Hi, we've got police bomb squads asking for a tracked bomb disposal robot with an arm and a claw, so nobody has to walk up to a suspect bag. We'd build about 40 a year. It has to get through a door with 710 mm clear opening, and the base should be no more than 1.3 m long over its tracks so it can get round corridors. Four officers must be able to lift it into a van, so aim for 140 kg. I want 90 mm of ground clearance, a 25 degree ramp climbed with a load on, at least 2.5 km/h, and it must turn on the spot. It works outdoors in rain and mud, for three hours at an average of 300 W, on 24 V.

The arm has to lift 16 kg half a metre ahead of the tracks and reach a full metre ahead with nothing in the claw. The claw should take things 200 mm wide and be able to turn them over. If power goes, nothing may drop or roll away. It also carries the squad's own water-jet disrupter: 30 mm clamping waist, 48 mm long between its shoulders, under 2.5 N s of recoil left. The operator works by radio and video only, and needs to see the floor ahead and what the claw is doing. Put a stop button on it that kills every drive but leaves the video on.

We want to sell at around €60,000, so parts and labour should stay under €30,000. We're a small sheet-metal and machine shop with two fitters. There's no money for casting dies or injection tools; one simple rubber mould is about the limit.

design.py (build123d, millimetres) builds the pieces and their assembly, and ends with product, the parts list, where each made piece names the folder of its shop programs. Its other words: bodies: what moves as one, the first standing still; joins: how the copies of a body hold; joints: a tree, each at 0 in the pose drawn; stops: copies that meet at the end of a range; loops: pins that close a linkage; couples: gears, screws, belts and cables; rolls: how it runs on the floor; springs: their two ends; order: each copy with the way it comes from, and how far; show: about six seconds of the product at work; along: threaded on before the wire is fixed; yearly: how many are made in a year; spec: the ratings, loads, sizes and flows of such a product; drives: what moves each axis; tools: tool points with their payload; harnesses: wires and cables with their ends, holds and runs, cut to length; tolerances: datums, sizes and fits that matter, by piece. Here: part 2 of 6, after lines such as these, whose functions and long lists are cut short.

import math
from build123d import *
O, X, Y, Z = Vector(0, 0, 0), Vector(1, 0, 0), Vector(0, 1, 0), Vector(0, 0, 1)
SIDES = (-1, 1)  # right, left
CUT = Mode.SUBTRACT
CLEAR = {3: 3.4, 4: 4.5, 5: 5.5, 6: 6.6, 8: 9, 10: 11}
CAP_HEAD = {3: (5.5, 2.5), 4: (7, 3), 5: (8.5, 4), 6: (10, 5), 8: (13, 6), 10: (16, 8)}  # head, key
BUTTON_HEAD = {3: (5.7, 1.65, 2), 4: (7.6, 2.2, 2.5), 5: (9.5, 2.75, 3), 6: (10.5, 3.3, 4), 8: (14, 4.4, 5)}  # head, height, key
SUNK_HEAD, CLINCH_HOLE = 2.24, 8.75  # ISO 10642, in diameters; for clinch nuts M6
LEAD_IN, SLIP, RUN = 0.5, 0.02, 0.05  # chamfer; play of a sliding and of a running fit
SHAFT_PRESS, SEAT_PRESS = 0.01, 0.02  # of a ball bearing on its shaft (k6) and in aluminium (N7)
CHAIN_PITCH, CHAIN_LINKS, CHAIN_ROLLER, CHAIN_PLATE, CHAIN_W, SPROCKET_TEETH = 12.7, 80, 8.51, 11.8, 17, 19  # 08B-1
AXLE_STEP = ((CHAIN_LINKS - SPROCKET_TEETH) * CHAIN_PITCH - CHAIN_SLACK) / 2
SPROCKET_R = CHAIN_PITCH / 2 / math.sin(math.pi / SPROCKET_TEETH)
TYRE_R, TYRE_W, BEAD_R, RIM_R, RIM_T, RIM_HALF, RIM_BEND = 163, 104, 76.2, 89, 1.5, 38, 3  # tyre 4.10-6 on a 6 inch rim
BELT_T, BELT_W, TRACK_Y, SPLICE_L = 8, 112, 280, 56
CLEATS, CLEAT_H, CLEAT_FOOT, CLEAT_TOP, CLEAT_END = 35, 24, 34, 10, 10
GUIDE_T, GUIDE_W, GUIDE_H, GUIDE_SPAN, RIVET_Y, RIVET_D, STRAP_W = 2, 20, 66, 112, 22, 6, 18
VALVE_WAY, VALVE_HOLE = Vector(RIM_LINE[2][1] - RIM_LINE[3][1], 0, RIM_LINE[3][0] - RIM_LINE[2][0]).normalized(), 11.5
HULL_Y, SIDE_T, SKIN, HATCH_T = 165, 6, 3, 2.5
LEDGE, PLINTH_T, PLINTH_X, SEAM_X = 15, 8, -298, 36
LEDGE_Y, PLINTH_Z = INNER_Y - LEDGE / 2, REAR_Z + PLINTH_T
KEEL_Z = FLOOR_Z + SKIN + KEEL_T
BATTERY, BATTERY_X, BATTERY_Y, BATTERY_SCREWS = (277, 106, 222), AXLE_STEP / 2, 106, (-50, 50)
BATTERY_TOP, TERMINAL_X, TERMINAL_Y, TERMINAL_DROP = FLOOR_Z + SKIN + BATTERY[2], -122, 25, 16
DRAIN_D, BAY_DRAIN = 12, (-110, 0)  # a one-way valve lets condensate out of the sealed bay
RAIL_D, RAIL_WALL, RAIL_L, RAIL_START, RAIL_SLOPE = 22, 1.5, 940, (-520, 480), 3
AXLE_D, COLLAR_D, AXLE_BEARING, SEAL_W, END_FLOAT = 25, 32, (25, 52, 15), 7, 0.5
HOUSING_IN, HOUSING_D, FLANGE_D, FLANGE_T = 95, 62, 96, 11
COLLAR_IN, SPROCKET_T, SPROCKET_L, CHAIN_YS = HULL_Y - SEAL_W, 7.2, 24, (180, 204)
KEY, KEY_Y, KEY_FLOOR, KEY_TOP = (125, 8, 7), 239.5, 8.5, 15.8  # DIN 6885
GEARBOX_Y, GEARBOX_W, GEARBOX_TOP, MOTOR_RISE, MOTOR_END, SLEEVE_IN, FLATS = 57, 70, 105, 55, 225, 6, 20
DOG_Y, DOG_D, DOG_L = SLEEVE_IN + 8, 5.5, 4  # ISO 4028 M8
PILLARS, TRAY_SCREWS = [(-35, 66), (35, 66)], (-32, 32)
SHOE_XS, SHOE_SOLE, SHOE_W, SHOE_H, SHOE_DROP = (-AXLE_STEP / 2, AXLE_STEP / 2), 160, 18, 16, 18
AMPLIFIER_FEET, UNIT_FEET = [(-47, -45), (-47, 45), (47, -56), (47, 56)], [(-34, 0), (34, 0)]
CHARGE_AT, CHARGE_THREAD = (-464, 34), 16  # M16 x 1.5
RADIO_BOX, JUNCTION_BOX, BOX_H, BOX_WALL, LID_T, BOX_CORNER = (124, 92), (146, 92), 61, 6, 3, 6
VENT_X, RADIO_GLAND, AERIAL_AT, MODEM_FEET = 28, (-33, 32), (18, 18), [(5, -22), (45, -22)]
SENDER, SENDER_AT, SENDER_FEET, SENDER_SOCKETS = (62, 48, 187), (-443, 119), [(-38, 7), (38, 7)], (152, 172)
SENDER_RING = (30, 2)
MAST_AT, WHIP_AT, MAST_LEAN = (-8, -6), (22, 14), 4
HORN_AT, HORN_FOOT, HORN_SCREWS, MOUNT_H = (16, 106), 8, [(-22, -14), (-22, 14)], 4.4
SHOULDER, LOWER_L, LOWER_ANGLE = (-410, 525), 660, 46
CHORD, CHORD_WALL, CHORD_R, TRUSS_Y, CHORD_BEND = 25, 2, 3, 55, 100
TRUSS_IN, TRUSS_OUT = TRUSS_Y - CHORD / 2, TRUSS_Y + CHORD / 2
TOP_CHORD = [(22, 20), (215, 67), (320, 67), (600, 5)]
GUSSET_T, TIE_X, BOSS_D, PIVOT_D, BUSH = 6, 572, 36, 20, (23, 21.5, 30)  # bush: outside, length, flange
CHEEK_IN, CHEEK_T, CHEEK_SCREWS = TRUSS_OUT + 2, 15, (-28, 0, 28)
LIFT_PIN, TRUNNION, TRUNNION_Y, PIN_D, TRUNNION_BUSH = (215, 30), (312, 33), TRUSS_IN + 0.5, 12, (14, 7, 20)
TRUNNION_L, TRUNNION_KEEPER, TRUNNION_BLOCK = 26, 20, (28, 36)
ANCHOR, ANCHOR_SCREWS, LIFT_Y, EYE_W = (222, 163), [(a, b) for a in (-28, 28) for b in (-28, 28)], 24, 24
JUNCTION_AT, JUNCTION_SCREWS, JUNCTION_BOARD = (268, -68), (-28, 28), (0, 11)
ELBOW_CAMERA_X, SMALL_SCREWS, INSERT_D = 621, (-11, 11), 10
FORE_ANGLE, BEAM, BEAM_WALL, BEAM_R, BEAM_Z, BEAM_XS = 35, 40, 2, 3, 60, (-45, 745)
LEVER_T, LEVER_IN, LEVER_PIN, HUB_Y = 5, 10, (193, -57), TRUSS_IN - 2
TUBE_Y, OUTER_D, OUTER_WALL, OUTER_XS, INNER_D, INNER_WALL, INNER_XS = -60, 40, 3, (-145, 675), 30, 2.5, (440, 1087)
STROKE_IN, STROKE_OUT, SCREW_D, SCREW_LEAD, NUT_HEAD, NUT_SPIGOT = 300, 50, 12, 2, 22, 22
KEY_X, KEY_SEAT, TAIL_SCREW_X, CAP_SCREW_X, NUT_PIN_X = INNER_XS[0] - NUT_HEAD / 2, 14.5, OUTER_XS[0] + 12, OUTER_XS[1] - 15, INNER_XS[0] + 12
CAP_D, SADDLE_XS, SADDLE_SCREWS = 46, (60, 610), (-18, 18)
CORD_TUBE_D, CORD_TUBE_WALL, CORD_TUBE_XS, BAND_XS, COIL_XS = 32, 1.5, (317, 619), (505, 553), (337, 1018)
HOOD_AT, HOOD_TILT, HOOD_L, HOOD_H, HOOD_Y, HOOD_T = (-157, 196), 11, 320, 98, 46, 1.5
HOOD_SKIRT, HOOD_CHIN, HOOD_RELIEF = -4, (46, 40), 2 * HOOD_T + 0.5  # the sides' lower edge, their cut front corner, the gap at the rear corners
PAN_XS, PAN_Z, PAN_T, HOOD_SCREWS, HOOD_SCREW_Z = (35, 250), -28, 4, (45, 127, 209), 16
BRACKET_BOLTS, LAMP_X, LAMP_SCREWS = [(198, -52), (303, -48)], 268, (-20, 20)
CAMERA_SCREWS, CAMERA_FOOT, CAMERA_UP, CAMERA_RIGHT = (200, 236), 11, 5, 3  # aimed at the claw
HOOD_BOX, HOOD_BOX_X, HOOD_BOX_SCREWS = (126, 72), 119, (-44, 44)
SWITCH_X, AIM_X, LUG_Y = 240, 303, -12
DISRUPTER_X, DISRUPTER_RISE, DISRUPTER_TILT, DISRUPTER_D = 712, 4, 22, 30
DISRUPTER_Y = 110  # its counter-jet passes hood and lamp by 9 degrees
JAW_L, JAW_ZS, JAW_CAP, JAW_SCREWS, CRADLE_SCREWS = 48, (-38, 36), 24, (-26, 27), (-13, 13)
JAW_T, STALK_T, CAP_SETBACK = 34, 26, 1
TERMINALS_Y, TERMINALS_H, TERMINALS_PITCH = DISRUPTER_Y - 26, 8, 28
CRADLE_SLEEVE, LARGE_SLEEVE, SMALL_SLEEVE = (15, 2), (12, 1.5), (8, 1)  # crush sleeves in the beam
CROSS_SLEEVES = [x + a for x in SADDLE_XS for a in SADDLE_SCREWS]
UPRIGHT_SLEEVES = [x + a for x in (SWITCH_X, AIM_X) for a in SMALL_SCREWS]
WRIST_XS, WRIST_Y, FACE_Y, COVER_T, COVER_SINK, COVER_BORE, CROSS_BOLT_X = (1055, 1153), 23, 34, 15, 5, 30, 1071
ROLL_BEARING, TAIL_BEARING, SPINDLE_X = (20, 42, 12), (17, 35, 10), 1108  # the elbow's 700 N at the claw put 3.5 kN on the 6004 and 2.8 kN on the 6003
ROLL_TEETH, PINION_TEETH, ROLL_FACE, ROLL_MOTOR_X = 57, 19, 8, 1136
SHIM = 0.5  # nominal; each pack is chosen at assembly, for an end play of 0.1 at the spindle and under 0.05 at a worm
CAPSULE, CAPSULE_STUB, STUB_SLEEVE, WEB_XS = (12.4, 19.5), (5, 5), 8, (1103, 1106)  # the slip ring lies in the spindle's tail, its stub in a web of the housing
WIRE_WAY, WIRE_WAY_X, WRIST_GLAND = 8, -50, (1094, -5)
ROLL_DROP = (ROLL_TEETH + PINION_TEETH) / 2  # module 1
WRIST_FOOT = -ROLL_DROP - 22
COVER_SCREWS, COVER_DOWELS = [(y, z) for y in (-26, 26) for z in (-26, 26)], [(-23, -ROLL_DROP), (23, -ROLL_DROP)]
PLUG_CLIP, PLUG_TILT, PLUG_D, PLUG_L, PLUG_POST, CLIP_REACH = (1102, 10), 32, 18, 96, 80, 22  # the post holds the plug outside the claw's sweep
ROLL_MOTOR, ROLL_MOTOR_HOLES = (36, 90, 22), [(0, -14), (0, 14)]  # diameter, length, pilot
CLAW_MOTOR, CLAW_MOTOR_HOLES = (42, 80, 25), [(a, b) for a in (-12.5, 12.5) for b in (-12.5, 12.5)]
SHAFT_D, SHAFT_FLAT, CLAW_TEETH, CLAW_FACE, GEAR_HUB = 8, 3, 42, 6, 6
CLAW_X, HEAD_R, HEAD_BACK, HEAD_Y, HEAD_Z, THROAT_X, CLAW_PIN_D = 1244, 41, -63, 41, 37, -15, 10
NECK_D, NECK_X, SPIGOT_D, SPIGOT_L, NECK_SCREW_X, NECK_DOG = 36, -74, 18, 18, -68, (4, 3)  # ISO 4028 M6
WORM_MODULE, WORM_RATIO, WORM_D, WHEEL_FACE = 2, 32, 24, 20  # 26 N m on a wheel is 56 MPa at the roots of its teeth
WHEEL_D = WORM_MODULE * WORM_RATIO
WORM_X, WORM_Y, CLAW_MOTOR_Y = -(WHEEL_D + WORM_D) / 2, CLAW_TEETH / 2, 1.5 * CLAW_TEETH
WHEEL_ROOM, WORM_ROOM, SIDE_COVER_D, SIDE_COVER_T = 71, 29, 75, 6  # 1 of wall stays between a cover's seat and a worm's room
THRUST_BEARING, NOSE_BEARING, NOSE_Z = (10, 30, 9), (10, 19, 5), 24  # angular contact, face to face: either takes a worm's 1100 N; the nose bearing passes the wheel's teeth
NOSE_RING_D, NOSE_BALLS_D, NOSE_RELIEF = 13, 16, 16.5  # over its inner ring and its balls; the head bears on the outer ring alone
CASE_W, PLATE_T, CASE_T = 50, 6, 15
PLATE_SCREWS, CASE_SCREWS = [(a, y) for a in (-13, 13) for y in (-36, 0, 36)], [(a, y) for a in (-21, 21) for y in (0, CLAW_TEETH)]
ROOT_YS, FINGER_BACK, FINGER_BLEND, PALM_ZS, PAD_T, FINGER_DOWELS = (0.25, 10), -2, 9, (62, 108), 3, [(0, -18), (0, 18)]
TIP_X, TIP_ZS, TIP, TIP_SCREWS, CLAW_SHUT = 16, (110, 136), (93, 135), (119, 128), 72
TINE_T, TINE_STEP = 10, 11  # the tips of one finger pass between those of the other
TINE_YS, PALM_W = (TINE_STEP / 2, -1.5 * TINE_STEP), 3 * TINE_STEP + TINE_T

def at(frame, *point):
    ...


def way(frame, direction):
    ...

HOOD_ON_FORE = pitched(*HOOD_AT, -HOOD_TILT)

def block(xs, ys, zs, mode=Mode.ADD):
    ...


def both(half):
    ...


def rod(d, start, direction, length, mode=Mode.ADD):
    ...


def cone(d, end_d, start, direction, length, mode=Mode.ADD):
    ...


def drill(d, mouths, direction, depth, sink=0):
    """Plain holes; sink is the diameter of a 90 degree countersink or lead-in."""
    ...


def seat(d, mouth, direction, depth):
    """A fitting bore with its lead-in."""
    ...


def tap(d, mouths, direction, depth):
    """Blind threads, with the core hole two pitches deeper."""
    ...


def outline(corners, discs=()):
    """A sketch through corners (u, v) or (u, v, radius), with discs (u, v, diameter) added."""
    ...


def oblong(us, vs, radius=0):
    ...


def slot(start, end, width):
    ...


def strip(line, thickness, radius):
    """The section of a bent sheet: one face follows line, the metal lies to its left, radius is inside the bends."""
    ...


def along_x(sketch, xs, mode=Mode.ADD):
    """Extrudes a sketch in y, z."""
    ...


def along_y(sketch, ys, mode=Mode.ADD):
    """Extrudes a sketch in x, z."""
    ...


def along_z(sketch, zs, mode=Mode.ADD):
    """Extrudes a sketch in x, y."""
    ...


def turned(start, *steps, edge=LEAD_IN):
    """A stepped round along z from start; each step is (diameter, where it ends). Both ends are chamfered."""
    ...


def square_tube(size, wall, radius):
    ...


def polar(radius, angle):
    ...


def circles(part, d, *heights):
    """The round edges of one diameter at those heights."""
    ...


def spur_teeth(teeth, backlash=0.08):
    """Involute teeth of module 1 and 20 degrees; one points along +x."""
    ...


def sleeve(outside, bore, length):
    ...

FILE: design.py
def make_cleat():
    with BuildPart() as cleat:  # its foot bends with the belt; it stays flat here
        along_y(outline([(-CLEAT_FOOT / 2, 0), (CLEAT_FOOT / 2, 0), (CLEAT_TOP / 2, CLEAT_H, 3), (-CLEAT_TOP / 2, CLEAT_H, 3)]), both(BELT_W / 2))
        along_x(outline([(-BELT_W / 2, 0), (BELT_W / 2, 0), (BELT_W / 2 - CLEAT_END, CLEAT_H), (CLEAT_END - BELT_W / 2, CLEAT_H)]), both(CLEAT_FOOT), Mode.INTERSECT)
    return cleat.part


def make_track_guide():
    with BuildPart() as guide:
        along_x(strip([(GUIDE_SPAN / 2, -GUIDE_H), (GUIDE_SPAN / 2, 0), (-GUIDE_SPAN / 2, 0), (-GUIDE_SPAN / 2, -GUIDE_H)], GUIDE_T, 4 * GUIDE_T), both(GUIDE_W / 2))
        fillet(guide.edges().filter_by(Axis.Y).group_by(Axis.Z)[0], 3)
        drill(RIVET_D + 0.1, [(0, s * RIVET_Y, 0) for s in SIDES], -Z, GUIDE_T)
    return guide.part


def make_rivet_strap():
    """Keeps the rivets' heads from pulling through the belt"""
    with BuildPart() as strap:
        along_z(oblong(both(STRAP_W / 4), both(RIVET_Y)), (0, GUIDE_T))
        for s in SIDES:
            rod(STRAP_W, Y * s * RIVET_Y, Z, GUIDE_T)
        drill(RIVET_D + 0.1, [(0, s * RIVET_Y, 0) for s in SIDES], Z, GUIDE_T)
    return strap.part


# Shoulder and lower arm

def make_shoulder_cheek():
    foot = PLINTH_Z - SHOULDER[1]
    with BuildPart() as cheek:
        along_y(outline([(-40, foot), (40, foot), (40, foot + 24, 10), (18, 24, 20), (-18, 24, 20), (-40, foot + 24, 10)]), both(CHEEK_T / 2))
        for s in SIDES:
            seat(PIVOT_D, Y * s * CHEEK_T / 2, Y * -s, CHEEK_T)
        tap(8, [(a, 0, foot) for a in CHEEK_SCREWS], Z, 19)
    return cheek.part


def make_anchor_block():
    foot, base = KEEL_Z - ANCHOR[1], 15
    with BuildPart() as anchor:
        along_y(outline([(-38, foot), (38, foot), (38, foot + base), (15, foot + base), (15, 15, 14), (-15, 15, 14), (-15, foot + base), (-38, foot + base)]), both(TRUSS_IN))
        for s in SIDES:
            block(both(20), (s * LIFT_Y - EYE_W / 2 - 0.5, s * LIFT_Y + EYE_W / 2 + 0.5), (foot + base, 20), CUT)
        seat(PIN_D, -Y * TRUSS_IN, Y, 2 * TRUSS_IN)
        drill(8, [(a, b, foot) for a, b in ANCHOR_SCREWS], Z, base)
    return anchor.part


def headed_pin(d, span, thread):
    """Drawn up against its fork by an end screw and a washer"""
    with BuildPart() as pin:
        turned(0.1 - span, (d - RUN, 0), (d + 6, 4))
        tap(thread, [Z * (0.1 - span)], Z, 2 * thread + 1)
    return pin.part


def make_shoulder_pin():
    return headed_pin(PIVOT_D, 2 * (CHEEK_IN + CHEEK_T), 10)


def make_elbow_pin():
    return headed_pin(PIVOT_D, 2 * TRUSS_OUT, 10)


def make_lift_pin():
    return headed_pin(PIN_D, 2 * TRUSS_IN, 6)


def make_lever_pin():
    return headed_pin(PIN_D, 2 * (LEVER_IN + LEVER_T), 6)


def make_claw_pin():
    return headed_pin(CLAW_PIN_D, 2 * HEAD_Y, 6)


def make_trunnion_pin():
    """Goes 18 deep into the elbow actuator's block, where a spring pin keeps it"""
    with BuildPart() as pin:
        turned(-TRUNNION_L, (PIN_D - RUN, 0), (PIN_D + 6, 4))
        drill(4, [(-PIN_D, 0, -TRUNNION_KEEPER)], X, 2 * PIN_D)
    return pin.part


def make_eye_spacer():
    return sleeve(17, PIN_D + 0.5, 2 * LIFT_Y - EYE_W - 1)


def make_lower_chord():
    with BuildPart() as chord:
        along_x(square_tube(CHORD, CHORD_WALL, CHORD_R), (0, LOWER_L))
        drill(BOSS_D, [(x, -CHORD, 0) for x in (0, LOWER_L)], Y, 2 * CHORD)
        drill(SMALL_SLEEVE[0] + 0.2, [(ELBOW_CAMERA_X + a, 0, CHORD / 2) for a in SMALL_SCREWS], -Z, CHORD)
        drill(4, [(30, 0, -CHORD / 2)], Z, CHORD_WALL)  # vent and drain
    return chord.part


def bent_chord():
    with BuildPart() as chord:
        with BuildLine(Plane.XZ) as path:
            FilletPolyline(*TOP_CHORD, radius=CHORD_BEND)
        start, second = (Vector(x, 0, z) for x, z in TOP_CHORD[:2])
        sweep(Plane(start, x_dir=Y, z_dir=second - start) * square_tube(CHORD, CHORD_WALL, CHORD_R), path.wire())
    return chord.part


def make_top_chord():
    with BuildPart() as chord:
        add(bent_chord())
        block((0, LOWER_L), both(CHORD), (-CHORD, CHORD / 2), CUT)  # scarfed onto the lower chord
        drill(INSERT_D + 0.2, [(JUNCTION_AT[0] + a, 0, TOP_CHORD[1][1] + CHORD / 2) for a in JUNCTION_SCREWS], -Z, CHORD)
    return chord.part


def make_chord_insert():
    with BuildPart() as insert:
        rod(INSERT_D, O, -Z, CHORD)
        tap(5, [O], -Z, 12)
    return insert.part


def make_gusset():
    with BuildPart() as gusset:
        along_y(outline([(192, -4, 4), (358, -4, 4), (358, 62, 4), (320, 71, 20), (215, 71, 20), (192, 65, 4)]), both(GUSSET_T / 2))
        for d, (x, z) in ((PIN_D, LIFT_PIN), (TRUNNION_BUSH[0], TRUNNION)):
            drill(d, [(x, -GUSSET_T / 2, z)], Y, GUSSET_T)
    return gusset.part


def make_cross_tie():
    with BuildPart() as tie:
        along_y(square_tube(CHORD, CHORD_WALL, CHORD_R), both(TRUSS_IN))
        drill(4, [-Z * CHORD / 2], Z, CHORD_WALL)  # vent
    return tie.part


def make_shoulder_boss():
    return sleeve(BOSS_D, BUSH[0], 2 * TRUSS_OUT)


def make_elbow_boss():
    return sleeve(BOSS_D, PIVOT_D, CHORD)


# Forearm

def make_elbow_hub():
    return sleeve(BOSS_D, BUSH[0], 2 * HUB_Y)


def make_forearm_beam():
    with BuildPart() as beam:
        along_x(square_tube(BEAM, BEAM_WALL, BEAM_R), BEAM_XS)
        drill(LARGE_SLEEVE[0] + 0.2, [(x, -BEAM / 2, 0) for x in CROSS_SLEEVES], Y, BEAM)
        drill(CRADLE_SLEEVE[0] + 0.25, [(DISRUPTER_X + a, -BEAM / 2, 0) for a in CRADLE_SCREWS], Y, BEAM)
        drill(SMALL_SLEEVE[0] + 0.2, [(x, 0, BEAM / 2) for x in UPRIGHT_SLEEVES], -Z, BEAM)
    return beam.part


def crush_sleeve(d, wall, length=BEAM):
    with BuildPart() as tube:
        rod(d, O, Z, length)
        drill(d - 2 * wall, [O], Z, length)
    return tube.part


def make_chord_sleeve():
    return crush_sleeve(*SMALL_SLEEVE, CHORD)


def make_cradle_sleeve():
    return crush_sleeve(*CRADLE_SLEEVE)


def make_large_sleeve():
    return crush_sleeve(*LARGE_SLEEVE)


def make_small_sleeve():
    return crush_sleeve(*SMALL_SLEEVE)


def make_lever_plate():
    top, (x, z) = BEAM_Z - BEAM / 2, LEVER_PIN
    with BuildPart() as lever:
        along_y(outline([(-36, top), (-24, -27, 24), (20, -27, 24), (42, 14, 15), (96, 14, 25), (x + 14, z - 32, 14), (x + 22, top)]), both(LEVER_T / 2))
        drill(BOSS_D + 0.3, [-Y * LEVER_T / 2], Y, LEVER_T)
        drill(PIN_D, [(x, -LEVER_T / 2, z)], Y, LEVER_T)
    return lever.part


def make_hood_lug():
    foot = BEAM_Z + BEAM / 2
    with BuildPart() as lug:
        along_y(outline([(0, foot), (160, foot), (150, 98, 4), (10, 124, 8)]), (0, GUSSET_T))
        drill(CLEAR[8], [at(HOOD_ON_FORE, x, 0, z) for x, z in BRACKET_BOLTS], Y, GUSSET_T)
    return lug.part


def make_hood_bracket():
    with BuildPart() as bracket:
        along_x(strip([(30, PAN_Z), (LUG_Y - SKIN, PAN_Z), (LUG_Y - SKIN, -70)], SKIN, SKIN), (132, 350))
        along_y(outline([(132, PAN_Z), (132, -48), (165, -68, 10), (235, -68, 10), (350, -48), (350, PAN_Z)]), both(HOOD_Y), Mode.INTERSECT)
        drill(CLEAR[8], [(x, LUG_Y, z) for x, z in BRACKET_BOLTS], -Y, SKIN)
        drill(CLEAR[6], [(x, 0, PAN_Z) for x in CAMERA_SCREWS], -Z, SKIN)
        drill(CLEAR[5], [(HOOD_BOX_X + HOOD_BOX_SCREWS[1], 0, PAN_Z)], -Z, SKIN)
    return bracket.part


def make_camera_pan():
    half = HOOD_Y - HOOD_T
    with BuildPart() as pan:
        along_x(strip([(-half, 26), (-half, PAN_Z), (half, PAN_Z), (half, 26)], PAN_T, PAN_T), PAN_XS)
        for s in SIDES:
            drill(4, [(x, s * half, HOOD_SCREW_Z) for x in HOOD_SCREWS], Y * -s, PAN_T)
        drill(CLEAR[6], [(x, 0, PAN_Z) for x in CAMERA_SCREWS], Z, PAN_T)
        drill(CLEAR[5], [(HOOD_BOX_X + a, 0, PAN_Z) for a in HOOD_BOX_SCREWS], Z, PAN_T)
    return pan.part


def make_camera_hood():
    with BuildPart() as hood:
        along_x(strip([(HOOD_Y, HOOD_SKIRT), (HOOD_Y, HOOD_H), (-HOOD_Y, HOOD_H), (-HOOD_Y, HOOD_SKIRT)], HOOD_T, HOOD_T), (HOOD_RELIEF, HOOD_L))
        along_y(strip([(HOOD_L, HOOD_H), (0, HOOD_H), (0, 0)], HOOD_T, HOOD_T), both(HOOD_Y - HOOD_RELIEF))
        along_y(outline([(HOOD_L - HOOD_CHIN[0], HOOD_SKIRT), (HOOD_L, HOOD_SKIRT), (HOOD_L, HOOD_CHIN[1])]), both(HOOD_Y), CUT)
        drill(CLEAR[4] + 0.5, [(x, -HOOD_Y, HOOD_SCREW_Z) for x in HOOD_SCREWS], Y, 2 * HOOD_Y)
        drill(CLEAR[5], [(LAMP_X + a, 0, HOOD_H) for a in LAMP_SCREWS], -Z, HOOD_T)
        drill(14, [(LAMP_X, 0, HOOD_H)], -Z, HOOD_T)  # the lamp's lead
    return hood.part


def clamp_jaw(ys, length):
    (back, front), (foot, top) = both(length / 2), JAW_ZS
    with BuildPart() as jaw:
        along_y(outline([(back, foot, 14), (front, foot, 14), (front, top, 4), (back, top, 4)]), ys)
        drill(DISRUPTER_D, [(back, DISRUPTER_Y, DISRUPTER_RISE)], X, length)
    return jaw.part


def make_disrupter_cradle():
    """Its jaw lies between the barrel's shoulders and takes what recoil is left, 2.5 N s at most."""
    with BuildPart() as cradle:
        add(clamp_jaw((DISRUPTER_Y - JAW_T, DISRUPTER_Y - 1), JAW_L))
        along_y(oblong(both(JAW_L / 2), both(STALK_T / 2), 6), (BEAM / 2, DISRUPTER_Y - JAW_T))
        tap(6, [(0, DISRUPTER_Y - 1, z) for z in JAW_SCREWS], -Y, 12)
        tap(10, [at(Rot(0, -DISRUPTER_TILT, 0), a, BEAM / 2, 0) for a in CRADLE_SCREWS], Y, 17.5)
        tap(4, [(0, TERMINALS_Y, JAW_ZS[1])], -Z, 10)
    return cradle.part


def make_disrupter_cap():
    """Stands clear of the barrel's shoulders, so that its screws only clamp."""
    with BuildPart() as cap:
        add(clamp_jaw((DISRUPTER_Y + 1, DISRUPTER_Y + JAW_CAP), JAW_L - 2 * CAP_SETBACK))
        drill(CLEAR[6], [(0, DISRUPTER_Y, z) for z in JAW_SCREWS], Y, JAW_CAP)
    return cap.part


# Extender

def make_outer_tube():
    length = OUTER_XS[1] - OUTER_XS[0]
    with BuildPart() as tube:
        rod(OUTER_D, X * OUTER_XS[0], X, length)
        drill(OUTER_D - 2 * OUTER_WALL, [X * OUTER_XS[0]], X, length)
        along_y(slot((KEY_X - STROKE_IN, 0), (KEY_X + STROKE_OUT, 0), CAP_HEAD[6][0] + 0.2), (0, OUTER_D), CUT)  # key slot
        drill(CLEAR[5], [(TAIL_SCREW_X, 0, -OUTER_D / 2)], Z, OUTER_D)
        drill(3, [(CAP_SCREW_X, -OUTER_D / 2, 0)], Y, OUTER_D)
    return tube.part


def make_saddle():
    face = -TUBE_Y - BEAM / 2
    with BuildPart() as saddle:
        block(both(30), (10, face), both(12))
        drill(OUTER_D, [-X * 30], X, 60)
        tap(8, [(a, face, 0) for a in SADDLE_SCREWS], -Y, 13)
    return saddle.part


def make_inner_tube():
    length = INNER_XS[1] - INNER_XS[0]
    with BuildPart() as tube:
        rod(INNER_D, X * INNER_XS[0], X, length)
        drill(INNER_D - 2 * INNER_WALL, [X * INNER_XS[0]], X, length)
        drill(6.1, [(CROSS_BOLT_X, -INNER_D / 2, 0)], Y, INNER_D)
        drill(5, [(NUT_PIN_X, -INNER_D / 2, 0)], Y, INNER_D)
    return tube.part


def make_extender_nut():
    """Runs in the outer tube and on the screw Tr12 x 2"""
    with BuildPart() as nut:
        turned(-NUT_HEAD, (OUTER_D - 2 * OUTER_WALL - 0.3, 0), (INNER_D - 2 * INNER_WALL - 0.2, NUT_SPIGOT))
        drill(SCREW_D, [-Z * NUT_HEAD], Z, NUT_HEAD)
        drill(SCREW_D + 1, [Z * NUT_SPIGOT], -Z, NUT_SPIGOT)
        block(both(OUTER_D), (KEY_SEAT, OUTER_D), (-NUT_HEAD / 2 - 6, -NUT_HEAD / 2 + 6), CUT)
        drill(6, [(0, KEY_SEAT, -NUT_HEAD / 2)], -Y, KEY_SEAT)
        drill(5, [(0, -INNER_D / 2, NUT_PIN_X - INNER_XS[0])], Y, INNER_D)
    return nut.part


def make_guide_cap():
    with BuildPart() as cap:
        turned(-30, (CAP_D, 20), edge=1.5)
        seat(INNER_D + 0.3, Z * 20, -Z, 20)
        seat(OUTER_D + 0.2, -Z * 30, Z, 30)
        drill(CLEAR[3], [(0, -CAP_D / 2, CAP_SCREW_X - OUTER_XS[1])], Y, CAP_D)
    return cap.part


def make_cord_tube():
    with BuildPart() as tube:
        rod(CORD_TUBE_D, O, X, CORD_TUBE_XS[1] - CORD_TUBE_XS[0])
        drill(CORD_TUBE_D - 2 * CORD_TUBE_WALL, [O], X, CORD_TUBE_XS[1])
    return tube.part


# Wrist and claw

def wrist_face():
    half = [(FACE_Y, FACE_Y, 7), (FACE_Y, -FACE_Y, 7), (18, WRIST_FOOT, 7)]
    return outline(half + [(-y, z, r) for y, z, r in half[::-1]])


def make_wrist_housing():
    (back, front), (motor_d, _, pilot) = WRIST_XS, ROLL_MOTOR
    belly = motor_d / 2 + 0.5 - ROLL_DROP
    with BuildPart() as housing:
        along_x(wrist_face(), (ROLL_MOTOR_X, front))
        along_x(outline([(-WRIST_Y, belly), (WRIST_Y, belly), (WRIST_Y, WRIST_Y, 6), (-WRIST_Y, WRIST_Y, 6)]), (back, ROLL_MOTOR_X))
        drill(ROLL_TEETH + 4, [X * front], -X, front - ROLL_MOTOR_X - 4)
        drill(motor_d, [(front, 0, -ROLL_DROP)], -X, front - ROLL_MOTOR_X - 4)
        seat(TAIL_BEARING[1] - SEAT_PRESS, X * (ROLL_MOTOR_X + 4), -X, ROLL_MOTOR_X + 4 - SPINDLE_X)  # bearing 6003
        seat(INNER_D + 0.1, X * back, X, INNER_XS[1] - back)
        drill(24, [X * back], X, WEB_XS[0] - back)
        drill(26, [X * front], -X, front - SPINDLE_X + END_FLOAT)
        drill(TAIL_BEARING[0] + 1, [X * front], -X, front - WEB_XS[1])
        drill(STUB_SLEEVE, [X * back], X, front - back)
        drill(12, [(WRIST_GLAND[0], -WRIST_Y, WRIST_GLAND[1])], Y, WRIST_Y)  # M12 x 1.5
        drill(pilot, [(ROLL_MOTOR_X, 0, -ROLL_DROP)], X, 4)
        drill(CLEAR[3], [(ROLL_MOTOR_X, b, -ROLL_DROP) for _, b in ROLL_MOTOR_HOLES], X, 4)
        tap(4, [(front, *p) for p in COVER_SCREWS], -X, 8)
        drill(3, [(front, *p) for p in COVER_DOWELS], -X, front - ROLL_MOTOR_X)
        drill(6.1, [(CROSS_BOLT_X, -WRIST_Y, 0)], Y, WRIST_Y)
        drill(6, [(CROSS_BOLT_X, WRIST_Y, 0)], -Y, WRIST_Y)
        tap(6, [(PLUG_CLIP[0], -WRIST_Y, PLUG_CLIP[1])], Y, 9.5)
    return housing.part


def make_wrist_cover():
    with BuildPart() as cover:
        along_x(wrist_face(), (0, COVER_T))
        seat(ROLL_BEARING[1] - SEAT_PRESS, O, X, ROLL_BEARING[2])  # bearing 6004
        drill(COVER_BORE, [O], X, COVER_T)  # passes a drift for the inner ring
        drill(20, [-Z * ROLL_DROP], X, 7)
        drill(CLEAR[4], [(0, *p) for p in COVER_SCREWS], X, COVER_T)
        drill(3.1, [(0, *p) for p in COVER_DOWELS], X, COVER_T)
        drill(8, [(COVER_T, *p) for p in COVER_SCREWS], -X, COVER_SINK)
    return cover.part


def make_roll_spindle(stock=0):
    """Hollow for the slip ring and its leads; its tail slides in its bearing, up to the shims. stock is what the lathe leaves on the bearing seats for grinding."""
    (bore, _, width), (tail, _, tail_width) = ROLL_BEARING, TAIL_BEARING
    front, pivot = WRIST_XS[1] - SPINDLE_X, CLAW_X - SPINDLE_X
    with BuildPart() as spindle:
        turned(0, (tail - SLIP + stock, tail_width + SHIM), (22, front - 2), (25, front), (bore + SHAFT_PRESS + stock, front + width + 1),
               (bore - 0.1, pivot + NECK_X - 0.5), (SPIGOT_D - SLIP, pivot + NECK_X + SPIGOT_L - 0.5))
        along_z(spur_teeth(ROLL_TEETH), (front - 1 - ROLL_FACE, front - 1))
        fillet(circles(spindle, 22, front - 1 - ROLL_FACE), 0.8)
        fillet(circles(spindle, 25, front - 1) + circles(spindle, bore + SHAFT_PRESS + stock, front), 0.5)
        drill(WIRE_WAY, [O], Z, pivot)
        seat(CAPSULE[0] + 0.1, O, Z, CAPSULE[1])
        drill(NECK_DOG[0] + 0.1, [(0, -SPIGOT_D, pivot + NECK_SCREW_X)], Y, 2 * SPIGOT_D)
    return spindle.part


def pinion_blank(teeth, face):
    """With the pilot hole for the broach."""
    with BuildPart() as gear:
        along_z(spur_teeth(teeth), (0, face))
        rod(15, Z * face, Z, GEAR_HUB)
        if teeth > PINION_TEETH:
            fillet(circles(gear, 15, face), 0.8)
        drill(2 * SHAFT_FLAT - 0.2, [Z * (face + GEAR_HUB)], -Z, face + GEAR_HUB, SHAFT_D + 2 * LEAD_IN)
    return gear.part


def pinion(teeth, face):
    """The flat in its bore carries the torque; the set screw only keeps it in place."""
    with BuildPart() as gear:
        add(pinion_blank(teeth, face))
        with BuildSketch():
            Circle(SHAFT_D / 2)
            add(oblong((SHAFT_FLAT, SHAFT_D), both(SHAFT_D)), mode=CUT)
        extrude(amount=face + GEAR_HUB, mode=CUT)
        drill(3, [Z * (face + GEAR_HUB / 2)], X, 8)
    return gear.part


def make_roll_pinion():
    return pinion(PINION_TEETH, ROLL_FACE)


def make_claw_gear():
    return pinion(CLAW_TEETH, CLAW_FACE)


def gear_deck():
    return slot((0, -WORM_Y), (0, CLAW_MOTOR_Y), CASE_W)


def make_claw_motor_plate():
    """Carries the motor beside the head, and backs each thrust bearing through a shim pack of its own."""
    with BuildPart() as plate:
        along_z(gear_deck(), (-PLATE_T, 0))
        drill(22, [Y * s * WORM_Y for s in SIDES], -Z, PLATE_T)
        seat(CLAW_MOTOR[2], Y * CLAW_MOTOR_Y, -Z, PLATE_T)
        drill(CLEAR[4], [(*p, -PLATE_T) for p in PLATE_SCREWS] + [(a, CLAW_MOTOR_Y + b, -PLATE_T) for a, b in CLAW_MOTOR_HOLES], Z, PLATE_T, SUNK_HEAD * 4)
        drill(3, [(*p, 0) for p in CASE_SCREWS], -Z, PLATE_T)
    return plate.part


def make_claw_gear_case():
    with BuildPart() as case:
        along_z(gear_deck(), (-CASE_T, 0))
        drill(CLAW_TEETH + 4, [Y * y for y in (-WORM_Y, WORM_Y, CLAW_MOTOR_Y)], -Z, CASE_T - 2)
        block(both(13), (-WORM_Y, CLAW_MOTOR_Y), (2 - CASE_T, 0), CUT)
        drill(CLEAR[3], [(*p, 0) for p in CASE_SCREWS], -Z, CASE_T)
    return case.part


def make_claw_head():
    """Two upright worms stand behind the wheels, one for each finger."""
    with BuildPart() as head:
        along_y(outline([(HEAD_BACK, -HEAD_Z), (0, -HEAD_Z), (0, HEAD_Z), (HEAD_BACK, HEAD_Z, 6)], [(0, 0, 2 * HEAD_R)]), both(HEAD_Y))
        fillet([head.edges().filter_by(Axis.Y).sort_by_distance((THROAT_X, 0, s * HEAD_Z))[0] for s in SIDES], 9)
        rod(NECK_D, X * NECK_X, X, HEAD_BACK - NECK_X)
        block((THROAT_X, HEAD_R), both(ROOT_YS[1] + 0.5), both(HEAD_R), CUT)  # the fingers' slot
        drill(WHEEL_ROOM, [-Y * HEAD_Y], Y, 2 * HEAD_Y)
        for s in SIDES:
            worm = (WORM_X, s * WORM_Y, -HEAD_Z)
            seat(SIDE_COVER_D, Y * s * HEAD_Y, Y * -s, SIDE_COVER_T)
            seat(THRUST_BEARING[1] + SLIP, worm, Z, SHIM + THRUST_BEARING[2] + END_FLOAT)  # bearing 7200, sliding
            drill(WORM_ROOM, [worm], Z, HEAD_Z + NOSE_Z)
            seat(NOSE_BEARING[1] + SLIP, (WORM_X, s * WORM_Y, NOSE_Z), Z, NOSE_BEARING[2])  # bearing 71800, sliding
            drill(NOSE_RELIEF, [worm], Z, HEAD_Z + NOSE_Z + NOSE_BEARING[2] + 1)
        seat(SPIGOT_D, X * NECK_X, X, SPIGOT_L)
        drill(6, [(NECK_SCREW_X, -NECK_D, 0)], Y, 2 * NECK_D)
        drill(WIRE_WAY, [X * NECK_X], X, WIRE_WAY_X + WIRE_WAY - NECK_X)  # the motor's leads come up between the worms, and are potted at the top
        drill(WIRE_WAY - 1, [(WIRE_WAY_X, 0, HEAD_Z)], -Z, HEAD_Z)
        tap(4, [(WORM_X + a, y, -HEAD_Z) for a, y in PLATE_SCREWS], Z, 7.5)
    return head.part


def make_claw_cover():
    """Closes a wheel's room and carries the pin, which draws both covers onto their shoulders."""
    return sleeve(SIDE_COVER_D - RUN, CLAW_PIN_D, SIDE_COVER_T)


def make_finger():
    """Its root is a disc that closes the head's slot; beyond the other finger it widens to a palm."""
    (heel, knuckle), top = PALM_ZS, TIP_ZS[1]
    crown = [(TIP_X, top), (FINGER_BACK, top - 3, 2)]
    with BuildPart() as finger:
        along_y(outline([(-14, 0), (TIP_X, 0), *crown, (FINGER_BACK, knuckle - 4, 20)], [(0, 0, WHEEL_ROOM - 1)]), ROOT_YS)
        fillet(finger.edges().filter_by(Axis.Y).filter_by_position(Axis.Z, WHEEL_ROOM / 4, WHEEL_ROOM / 2), FINGER_BLEND)
        along_y(outline([(TIP_X - 8, heel, 3), (TIP_X, heel), *crown, (FINGER_BACK, knuckle), (TIP_X - 8, knuckle, FINGER_BLEND)]), both(PALM_W / 2))
        drill(CLAW_PIN_D, [O], Y, ROOT_YS[1])
        drill(5, [(x, 0, z) for x, z in FINGER_DOWELS], Y, ROOT_YS[1])
        drill(CLEAR[4], [(FINGER_BACK, y, z) for y in TINE_YS for z in TIP_SCREWS], X, TIP_X - FINGER_BACK)
    return finger.part


def tine():
    (x, z), (foot, top) = TIP, TIP_ZS
    with BuildSketch(mode=Mode.PRIVATE) as sketch:
        with BuildLine():
            Line((TIP_X, top), (TIP_X, foot))
            ThreePointArc((TIP_X, foot), (58, 125), (x, z - 1))
            Line((x, z - 1), (x, z + 1))
            ThreePointArc((x, z + 1), (52, 145), (TIP_X, top))
        make_face()
    return sketch.sketch


def make_finger_tip():
    with BuildPart() as tip:
        along_y(tine(), both(TINE_T / 2))
        tap(4, [(TIP_X, 0, b) for b in TIP_SCREWS], X, 8.5)
    return tip.part


def make_finger_pad():
    with BuildPart() as pad:
        along_x(oblong(both(PALM_W / 2), (PALM_ZS[0] + 2, PALM_ZS[1]), 2), (TIP_X, TIP_X + PAD_T))
    return pad.part


def make_tip_pad():
    """Meets what the tips pinch before the metal does, at any opening"""
    x, z = TIP
    with BuildPart() as pad:
        along_y(outline([(x - 31, z - 13), (x - 6, z - 8, 4), (x + 3, z - 2, 1.5), (x, z + 1), (x - 31, z + 1)]), both(TINE_T / 2))
        along_y(tine(), both(TINE_T / 2), CUT)
    return pad.part


# Standard parts

def hexagon(across, zs, mode=Mode.ADD):
    along_z(outline([polar(across / math.sqrt(3), k * math.tau / 6) for k in range(6)]), zs, mode)


def cap_screw(d, length):
    head, key = CAP_HEAD[d]
    with BuildPart() as screw:
        turned(-length, (d, 0), (head, d), edge=d / 10)
        hexagon(key, (0.45 * d, d), CUT)
    return screw.part


def button_screw(d, length):
    head, high, key = BUTTON_HEAD[d]
    with BuildPart() as screw:
        revolve(Plane.XZ * outline([(0, -length), (0.4 * d, -length), (d / 2, d / 10 - length), (d / 2, 0), (head / 2, 0), (head / 2, 0.15 * high), (0.38 * head, 0.65 * high), (0.38 * d, high), (0, high)]), Axis.Z)
        hexagon(key, (0.3 * high, high), CUT)
    return screw.part


def sunk_screw(d, length):
    with BuildPart() as screw:
        rod(d, O, -Z, length)
        cone(SUNK_HEAD * d, d, O, -Z, (SUNK_HEAD - 1) * d / 2)
        hexagon(BUTTON_HEAD[d][2], (-0.4 * d, 0), CUT)
    return screw.part


def set_screw(d, length):
    with BuildPart() as screw:
        turned(-length, (d, 0), edge=d / 10)
        hexagon(d / 2, (-d / 2, 0), CUT)
    return screw.part


def make_end_bolt():
    with BuildPart() as bolt:
        rod(10, O, -Z, 20)
        hexagon(16, (0, 6.4))
    return bolt.part


def dog_screw(d, length, dog_d, dog_l):
    with BuildPart() as screw:
        turned(-length, (dog_d, dog_l - length), (d, 0))
        hexagon(d / 2, (-d / 2, 0), CUT)
    return screw.part


def ring(bore, outside, length):
    with BuildPart() as part:
        rod(outside, O, Z, length)
        if bore:
            drill(bore, [O], Z, length)
    return part.part


def inner_race(bore, outside, width):
    return ring(bore, bore + 0.32 * (outside - bore), width)


def make_roll_inner_race():
    with BuildPart() as race:
        add(inner_race(*ROLL_BEARING))
        chamfer(circles(race, ROLL_BEARING[0], 0, ROLL_BEARING[2]), 0.6)
    return race.part


def outer_race(bore, outside, width):
    return ring(bore + 0.34 * (outside - bore), outside, width)


def make_nose_inner_race():
    """With its row of balls, which the outer ring's thrust shoulder bears on; the balls are drawn as a plain ring"""
    bore, _, width = NOSE_BEARING
    with BuildPart() as race:
        rod(NOSE_RING_D, O, Z, width)
        rod(NOSE_BALLS_D, Z * width / 4, Z, width / 2)
        drill(bore, [O], Z, width)
    return race.part


def make_nose_outer_race():
    _, outside, width = NOSE_BEARING
    with BuildPart() as race:
        rod(outside, O, Z, width)
        drill(NOSE_BALLS_D + RUN, [O], Z, 3 * width / 4)
        drill(NOSE_RING_D + 1, [O], Z, width)
    return race.part


def make_rivet():
    grip = BELT_T + 2 * GUIDE_T
    with BuildPart() as rivet:
        rod(RIVET_D, O, -Z, grip)
        cone(10.5, 3.5, O, Z, 3.6)
        cone(10.5, 3.5, -Z * grip, -Z, 3.6)
    return rivet.part


def nut(d, across, high, collar=0):
    with BuildPart() as part:
        hexagon(across, (0, high))
        if collar:
            cone(0.94 * across, 0.8 * across, Z * high, Z, collar)
        drill(d, [O], Z, high + collar)
    return part.part


def make_clinch_nut():
    with BuildPart() as part:
        turned(-0.9, (CLINCH_HOLE, 0), (11.1, 4), edge=0.1)
        drill(6, [-Z], Z, 5)
    return part.part


def flanged_bush(bore, outside, length, flange):
    wall = (outside - bore) / 2
    with BuildPart() as bush:
        turned(wall - length, (outside + 0.05, 0), (flange, wall), edge=0.3)  # sold oversize
        drill(bore, [Z * wall], -Z, length)
    return bush.part


def ribbed(d, start, count):
    """The steps of a plug's shank whose ribs bite into a bore of d."""
    return [step for k in range(count) for step in ((d - 1, start + 4 * k + 2.5), (d + 0.8, start + 4 * k + 4))]

def cable_gland(d, across, thread, cable):
    with BuildPart() as gland:
        turned(-thread, (d, 0), (across - 2, 20), edge=1)
        hexagon(across, (0, 3))
        hexagon(across, (7, 16))
        drill(d - 5, [-Z * thread], Z, thread + 4)
        drill(cable, [-Z * thread], Z, thread + 20)  # its seal, drawn tight
    return gland.part


def o_ring(bore, cord):
    with BuildPart() as seal:
        Torus((bore + cord) / 2, cord / 2)
    return seal.part


def make_breather():
    with BuildPart() as breather:
        turned(-7, (6, 0), (12, 5))
    return breather.part


def make_drain_valve():
    with BuildPart() as valve:  # its lips are drawn open
        turned(-SKIN - 1, (DRAIN_D + 3, -SKIN), (DRAIN_D, 0), (DRAIN_D + 5, 2), (DRAIN_D - 2, 14), edge=0.3)
        for s in SIDES:
            along_y(outline([(s * DRAIN_D / 2, 4), (s * DRAIN_D / 2, 14), (s, 14)]), both(DRAIN_D), CUT)
        drill(7, [-Z * (SKIN + 1)], Z, SKIN + 6)
        block(both(0.2), both(3.2), (0, 14), CUT)
    return valve.part


def make_tie_mount():
    with BuildPart() as mount:
        along_z(oblong(both(9.5), both(8), 2), (0, 1.2))
        block(both(5), both(2.5), (0, MOUNT_H))
        block(both(2.5), both(3), (1.2, MOUNT_H - 1.2), CUT)
    return mount.part


def make_rail_plug():
    with BuildPart() as plug:
        turned(-14, *ribbed(RAIL_D - 2 * RAIL_WALL, -14, 3), (RAIL_D - 4, 0), (RAIL_D, 4), edge=1.5)
    return plug.part


def make_beam_plug():
    with BuildPart() as plug:
        along_z(oblong(both(BEAM / 2), both(BEAM / 2), BEAM_R), (0, 4))
        along_z(square_tube(BEAM - 2 * BEAM_WALL - 1, 2.5, 3), (-11, 0))
        for z in (-10, -7, -4):
            along_z(square_tube(BEAM - 2 * BEAM_WALL + 1, 3, 4), (z, z + 1.5))
    return plug.part


def band(lower_d, upper_d):
    """A worm-drive clip round two tubes that lie on each other."""
    rise, lean = (lower_d + upper_d) / 2, math.asin((lower_d - upper_d) / (lower_d + upper_d))
    with BuildPart() as clip:
        for grow, mode in ((0.7, Mode.ADD), (0, CUT)):
            (a, b), (c, e) = polar(lower_d / 2 + grow, lean), polar(upper_d / 2 + grow, lean)
            with BuildSketch(Plane.YZ):
                with BuildLine():
                    ThreePointArc((-a, b), (0, -lower_d / 2 - grow), (a, b))
                    Line((a, b), (c, rise + e))
                    ThreePointArc((c, rise + e), (0, rise + upper_d / 2 + grow), (-c, rise + e))
                    Line((-c, rise + e), (-a, b))
                make_face()
            extrude(amount=4.5, both=True, mode=mode)
        block(both(5), both(9), (-lower_d / 2 - 0.2, -lower_d / 2 - 8))
    return clip.part


# Bought running gear

def make_key():
    with BuildPart() as key:
        along_x(slot((0, (KEY[1] - KEY[0]) / 2), (0, (KEY[0] - KEY[1]) / 2), KEY[1]), (0, KEY[2]))
    return key.part


def make_sprocket():
    gap = outline([(SPROCKET_R - 1.6, -4), (SPROCKET_R + 4, -6.4), (SPROCKET_R + 4, 6.4), (SPROCKET_R - 1.6, 4)], [(SPROCKET_R, 0, CHAIN_ROLLER + 0.3)])
    with BuildPart() as sprocket:
        with BuildSketch():
            Circle(SPROCKET_R + 2.5)
            with PolarLocations(0, SPROCKET_TEETH):
                add(gap, mode=CUT)
        extrude(amount=SPROCKET_T)
        rod(45, O, Z, SPROCKET_L)
        drill(AXLE_D, [O], Z, SPROCKET_L)
        block((0, KEY_TOP), both(KEY[1] / 2), (0, SPROCKET_L), CUT)
    return sprocket.part


def make_chain():
    """Round sprockets at x = 0 and x = AXLE_STEP; a roller lies on top of the first, and the shoe bends the upper run down."""
    run, leave, kink, rollers = (CHAIN_LINKS - SPROCKET_TEETH) / 2, 3, (AXLE_STEP - SHOE_SOLE) / 2, []
    dip = lambda x: SHOE_DROP * min(max(min(x, AXLE_STEP - x) - leave, 0) / (kink - leave), 1)
    for k in range(CHAIN_LINKS):
        half, s = divmod(k, CHAIN_LINKS / 2)
        z, x = polar(SPROCKET_R, max(s - run, 0) * math.tau / SPROCKET_TEETH)
        x += min(s / run, 1) * AXLE_STEP
        rollers.append((AXLE_STEP - x, -z) if half else (x, z - dip(x)))
    loop = lambda r: outline([(AXLE_STEP, -r), (0, -r), *[(x, r - dip(x)) for x in (0, leave, kink, AXLE_STEP - kink, AXLE_STEP - leave, AXLE_STEP)]], [(0, 0, 2 * r), (AXLE_STEP, 0, 2 * r)])
    with BuildPart() as chain:  # link plates and pin ends drawn as two bands
        for s in SIDES:
            along_y(loop(SPROCKET_R + CHAIN_PLATE / 2) - loop(SPROCKET_R - CHAIN_PLATE / 2), (s * 3.9, s * CHAIN_W / 2))
        with BuildSketch(Plane.XZ):
            with Locations(*rollers):
                Circle(CHAIN_ROLLER / 2)
        extrude(amount=3.9, both=True)
    return chain.part


def make_tyre():
    outside = [(BEAD_R - 1.2, 27), (BEAD_R - 1.2, RIM_HALF, 3), (RIM_R, 41), (120, TYRE_W / 2 + 1, 60), (TYRE_R, 47, 18)]
    inside = [(TYRE_R - 10, 41, 14), (120, TYRE_W / 2 - 5, 50), (RIM_R, 33)]
    half = outside + [(r, -z, *round_) for r, z, *round_ in outside[::-1]] + [(r, -z, *round_) for r, z, *round_ in inside[::-1]] + inside
    with BuildPart() as tyre:
        revolve(Plane.XZ * outline(half), Axis.Z)
        for z in (-RIVET_Y, 0, RIVET_Y):  # ribbed tread
            revolve(Plane.XZ * oblong((TYRE_R - 4, TYRE_R + 1), (z - 5.5, z + 5.5)), Axis.Z, mode=CUT)
    return tyre.part


def make_valve():
    with BuildPart() as valve:
        turned(-5, (15, -RIM_T), (VALVE_HOLE, 0.3), (14, 5), (9, 22), (10, 32))
    return valve.part


def make_drive_motor():
    """Right-angle gearbox with a hollow shaft, motor, brake and encoder"""
    with BuildPart() as motor:
        along_y(oblong(both(55), (-52, GEARBOX_TOP), 14), both(GEARBOX_W / 2))
        rod(90, (55, 0, MOTOR_RISE), X, 130)
        rod(76, (55, 0, MOTOR_RISE), X, MOTOR_END - 55)
        drill(40.1, [-Y * GEARBOX_W], Y, 2 * GEARBOX_W)
        for s in SIDES:
            drill(8, [(a, s * GEARBOX_W / 2, b) for a, b in PILLARS], Y * -s, 20)
        drill(6, [(a, 0, GEARBOX_TOP) for a in TRAY_SCREWS], -Z, 12)
    return motor.part


def make_drive_sleeve():
    with BuildPart() as shaft:
        turned(SLEEVE_IN, (46, GEARBOX_Y - GEARBOX_W / 2 - 1), (40, HOUSING_IN - 2), (COLLAR_D, HOUSING_IN))
        drill(AXLE_D, [O], Z, HOUSING_IN)
        for s in SIDES:
            block((s * FLATS / 2, s * 14), both(9), (SLEEVE_IN, HOUSING_IN - 10))
        drill(8, [Z * DOG_Y], X, 23)
    return shaft.part


# Bought actuators and gear motors

def make_lift_actuator():
    with BuildPart() as case:
        along_y(slot((0, 0), (20, 0), 28), both(EYE_W / 2))
        along_x(slot((0, 0), (0, -46), 46), (22, 62))
        rod(45, (62, 0, -46), X, 110)
        rod(36, X * 62, X, 404)
        rod(39, X * 448, X, 18)
        drill(25.1, [X * 40], X, 430)
        drill(PIN_D, [-Y * EYE_W], Y, 2 * EYE_W)
    return case.part


def make_lift_rod():
    with BuildPart() as ram:
        rod(25, -X * 22, -X, 498)
        along_y(slot((0, 0), (-14, 0), 25), both(EYE_W / 2))
        drill(PIN_D, [-Y * EYE_W], Y, 2 * EYE_W)
    return ram.part


def make_elbow_actuator():
    """The motor's worm box drives a lay shaft back to a gear pair at the tail, which turns the screw behind the ram."""
    half, (length, high) = TRUSS_IN - TRUNNION_BUSH[1] - 0.5, TRUNNION_BLOCK
    with BuildPart() as case:
        rod(32, -X * 138, X, 341)  # tail and trunnion
        rod(35, X * 191, X, 12)  # wiper
        along_y(oblong(both(length / 2), both(high / 2), 6), both(half))
        along_x(slot((0, -14), (0, 42), 34), (76, 108))
        rod(32, (4, 0, 30), X, 72)  # end switches and potentiometer
        rod(14, (-138, 0, 30), X, 142)
        along_x(slot((0, 0), (0, 26), 36), (-158, -138))
        drill(27.1, [-X * 137], X, 340)
        for s in SIDES:
            drill(PIN_D, [Y * s * TRUNNION_Y], Y * -s, TRUNNION_L + 1)
            drill(4, [(0, s * (TRUNNION_Y - TRUNNION_KEEPER), -high / 2)], Z, high)
    return case.part


def make_elbow_motor():
    with BuildPart() as motor:
        turned(0, (116, 18), (50, 23), edge=3)
    return motor.part


def make_elbow_rod():
    with BuildPart() as ram:
        rod(27, -X * 40, -X, 340)
        rod(12, -X * 8, -X, 32)
        rod(19, -X * 32, -X, 8)
        rod(28, -Y * 6, Y, 12)
        rod(18, Y * (0.5 - LEVER_IN), Y, 2 * LEVER_IN - 1)
        drill(PIN_D, [-Y * LEVER_IN], Y, 2 * LEVER_IN)
    return ram.part


def make_extender_gearbox():
    bore = OUTER_D - 2 * OUTER_WALL
    with BuildPart() as case:
        along_y(oblong((-70, 0), (-32, 36), 5), both(25))
        rod(bore - 0.2, O, X, 24)
        along_y(slot((-70, -4), (-94, -4), 24), both(5))
        drill(10, [(-94, -5, -4)], Y, 10)
        drill(SCREW_D + 0.1, [X * 24], -X, 60)
        for s in SIDES:
            drill(5, [(TAIL_SCREW_X - OUTER_XS[0], 0, s * bore / 2)], Z * -s, 9)
        along_y(oblong((-67, -3), (-29, 33), 4), (-30, -25))  # cover of the end switches and the potentiometer
        fillet(case.faces().sort_by(Axis.Y)[0].edges(), 3)
        for x in (-54, -16):  # its two slotted screws
            cone(10, 8, (x, -30, 20), -Y, 3)
            block((x - 0.6, x + 0.6), (-33, -31.5), (14, 26), CUT)
    return case.part


def make_extender_motor():
    with BuildPart() as motor:
        turned(0, (92, 8), (116, 30), (60, 42), edge=3)
    return motor.part


def gear_motor(d, length, pilot, thread, holes):
    """Planetary head, flat brushless motor and drive; the face lies on z = 0."""
    with BuildPart() as case:
        turned(-length, (d - 2, -42), (d, 0), (pilot - RUN, 2))
        drill(SHAFT_D + 0.1, [Z * 2], -Z, 12)
        drill(thread, [(*p, 0) for p in holes], -Z, 2 * thread)
    return case.part


def servo_shaft(length):
    with BuildPart() as shaft:
        turned(-10, (SHAFT_D - RUN, length))
        block((SHAFT_FLAT - SLIP, SHAFT_D), both(SHAFT_D), (4, length), CUT)
    return shaft.part


def make_worm():
    """Both bearings are pressed up to its shoulders on the bench; it is then screwed in past its wheel."""
    end, journal = -HEAD_Z - PLATE_T - CLAW_FACE - GEAR_HUB, THRUST_BEARING[0] + SHAFT_PRESS / 2
    with BuildPart() as worm:  # drawn at its pitch diameter
        turned(end, (SHAFT_D - RUN, -HEAD_Z - PLATE_T - 0.5), (journal, SHIM + THRUST_BEARING[2] - HEAD_Z), (14, -17), (WORM_D - 0.2, 17), (14, NOSE_Z), (journal, NOSE_Z + NOSE_BEARING[2] - 0.5))
        block((SHAFT_FLAT - SLIP, SHAFT_D), both(SHAFT_D), (end, -HEAD_Z - PLATE_T - 0.5), CUT)
    return worm.part


def make_worm_wheel():
    with BuildPart() as wheel:  # drawn at its pitch diameter
        turned(ROOT_YS[1], (50, WORM_Y - WHEEL_FACE / 2), (WHEEL_D - 0.2, WORM_Y + WHEEL_FACE / 2), edge=0.3)
        drill(48, [Z * WORM_Y], Z, WHEEL_FACE)
        rod(20, Z * WORM_Y, Z, HEAD_Y - SIDE_COVER_T - WORM_Y - 0.2)
        drill(CLAW_PIN_D, [O], Z, HEAD_Y)
        drill(5, [(*p, 0) for p in FINGER_DOWELS], Z, HEAD_Y)
    return wheel.part


def make_slip_ring_rotor():
    with BuildPart() as capsule:
        turned(0, CAPSULE)
        drill(CAPSULE_STUB[0] + 0.1, [O], Z, CAPSULE[1] - 3)
    return capsule.part


def make_slip_ring_stator():
    with BuildPart() as stub:
        turned(-CAPSULE_STUB[1], (CAPSULE_STUB[0], CAPSULE[1] - 3))
    return stub.part


# Bought electrics

def make_battery():
    length, width, high = BATTERY
    with BuildPart() as battery:
        along_z(oblong(both(length / 2), both(width / 2), 4), (0, high))
        block((-length, TERMINAL_X + 20), both(width), (high - TERMINAL_DROP - 4, high), CUT)
        for s in SIDES:
            rod(16, (TERMINAL_X, s * TERMINAL_Y, high - TERMINAL_DROP), -Z, 4)
            along_z(oblong((s * 45, s * 85), both(42), 6), (high - 14, high), CUT)  # lifting grip
            block((s * 72, s * 85), both(42), (high - 5, high))
    return battery.part


def make_drive_amplifier():
    with BuildPart() as unit:
        along_z(oblong(both(53), both(62), 4), (0, 4))
        block(both(40), both(58), (4, 30))
        for k in range(-4, 5):
            block(both(38), (12 * k - 1.5, 12 * k + 1.5), (30, 40))
        drill(CLEAR[4], [(*p, 0) for p in AMPLIFIER_FEET], Z, 4)
    return unit.part


def studded(high):
    """A footed block with two M6 terminals on top."""
    with BuildPart() as unit:
        along_z(slot(*UNIT_FEET, 14), (0, 4))
        along_z(oblong(both(27), both(20), 6), (0, high - 3))
        for s in SIDES:
            rod(14, (s * 16, 0, high), -Z, 3)
        drill(CLEAR[4], [(*p, 0) for p in UNIT_FEET], Z, 4)
    return unit.part


def make_stop_button():
    with BuildPart() as button:
        turned(-PLINTH_T - 14, (22, 0), (29, 10), (20, 20), (40, 34), edge=3)
    return button.part


def make_key_switch():
    with BuildPart() as switch:
        turned(-PLINTH_T - 14, (22, 0), (29, 10), (20, 16), edge=2)
        along_y(oblong(both(10), (14, 36), 6), both(1.2))
    return switch.part


def make_contact_block():
    with BuildPart() as contacts:
        along_z(oblong(both(15), both(20), 3), (-42, 0))
        drill(22, [O], -Z, 15)
    return contacts.part


def make_charge_socket():
    with BuildPart() as socket:  # with its cap on
        turned(-10, (CHARGE_THREAD, 0), (15, 14))
        hexagon(20, (0, 4))
    return socket.part


def make_radio_modem():
    with BuildPart() as modem:
        block((-5, RADIO_BOX[0] / 2 - BOX_WALL - 0.5), (-15, 24), (0, 28))
        block((-2, 52), (-28, 0), (0, 4))
        drill(CLEAR[4], [(*p, 0) for p in MODEM_FEET], Z, 4)
        drill(6, [(RADIO_BOX[0] / 2, AERIAL_AT[0], AERIAL_AT[1] - BOX_WALL)], -X, BOX_WALL + 10)
    return modem.part


def make_stub_aerial():
    knee = Z * 120
    with BuildPart() as aerial:
        turned(-14, (6, 0), (14, 50), (10, knee.Z))
        with Locations(knee):
            Sphere(5.5)
        cone(9, 6, knee, way(Rot(0, -29, 0), Z), 120)
    return aerial.part


def make_video_sender():
    length, width, high = SENDER
    with BuildPart() as sender:
        along_z(oblong(both(length / 2), both(width / 2), 5), (0, high))
        along_z(slot(*SENDER_FEET, 14), (0, 3))
        for z in SENDER_SOCKETS:
            rod(10, (length / 2, -10, z), X, 5)  # M8 sockets
        drill(CLEAR[5], [(*p, 0) for p in SENDER_FEET], Z, 3)
        add(ring(SENDER_RING[0], SENDER_RING[0] + 2.8 * SENDER_RING[1], 0.75 * SENDER_RING[1]), mode=CUT)
        drill(10, [(*MAST_AT, high)], -Z, 14)
        drill(6, [(*WHIP_AT, high)], -Z, 12)
    return sender.part


def make_mast():
    lean = way(Rot(0, MAST_LEAN, 0), Z)
    with BuildPart() as mast:
        turned(-12, (10, 0), (26, 22))
        rod(22, Z * 18, lean, 110)
        for k, d in enumerate((27, 30, 33, 35, 36, 36, 35, 33, 29)):  # the barrel spring's coils
            rod(d, Z * 18 + lean * (8 + 11 * k), lean, 7)
        rod(15, Z * 18, lean, 385)
        with Locations(Z * 18 + lean * 390):
            Sphere(13)
    return mast.part


def make_whip():
    with BuildPart() as whip:
        turned(-10, (6, 0), (10, 20))
        rod(4, Z * 18, way(Rot(0, MAST_LEAN / 2, 0), Z), 385)
    return whip.part
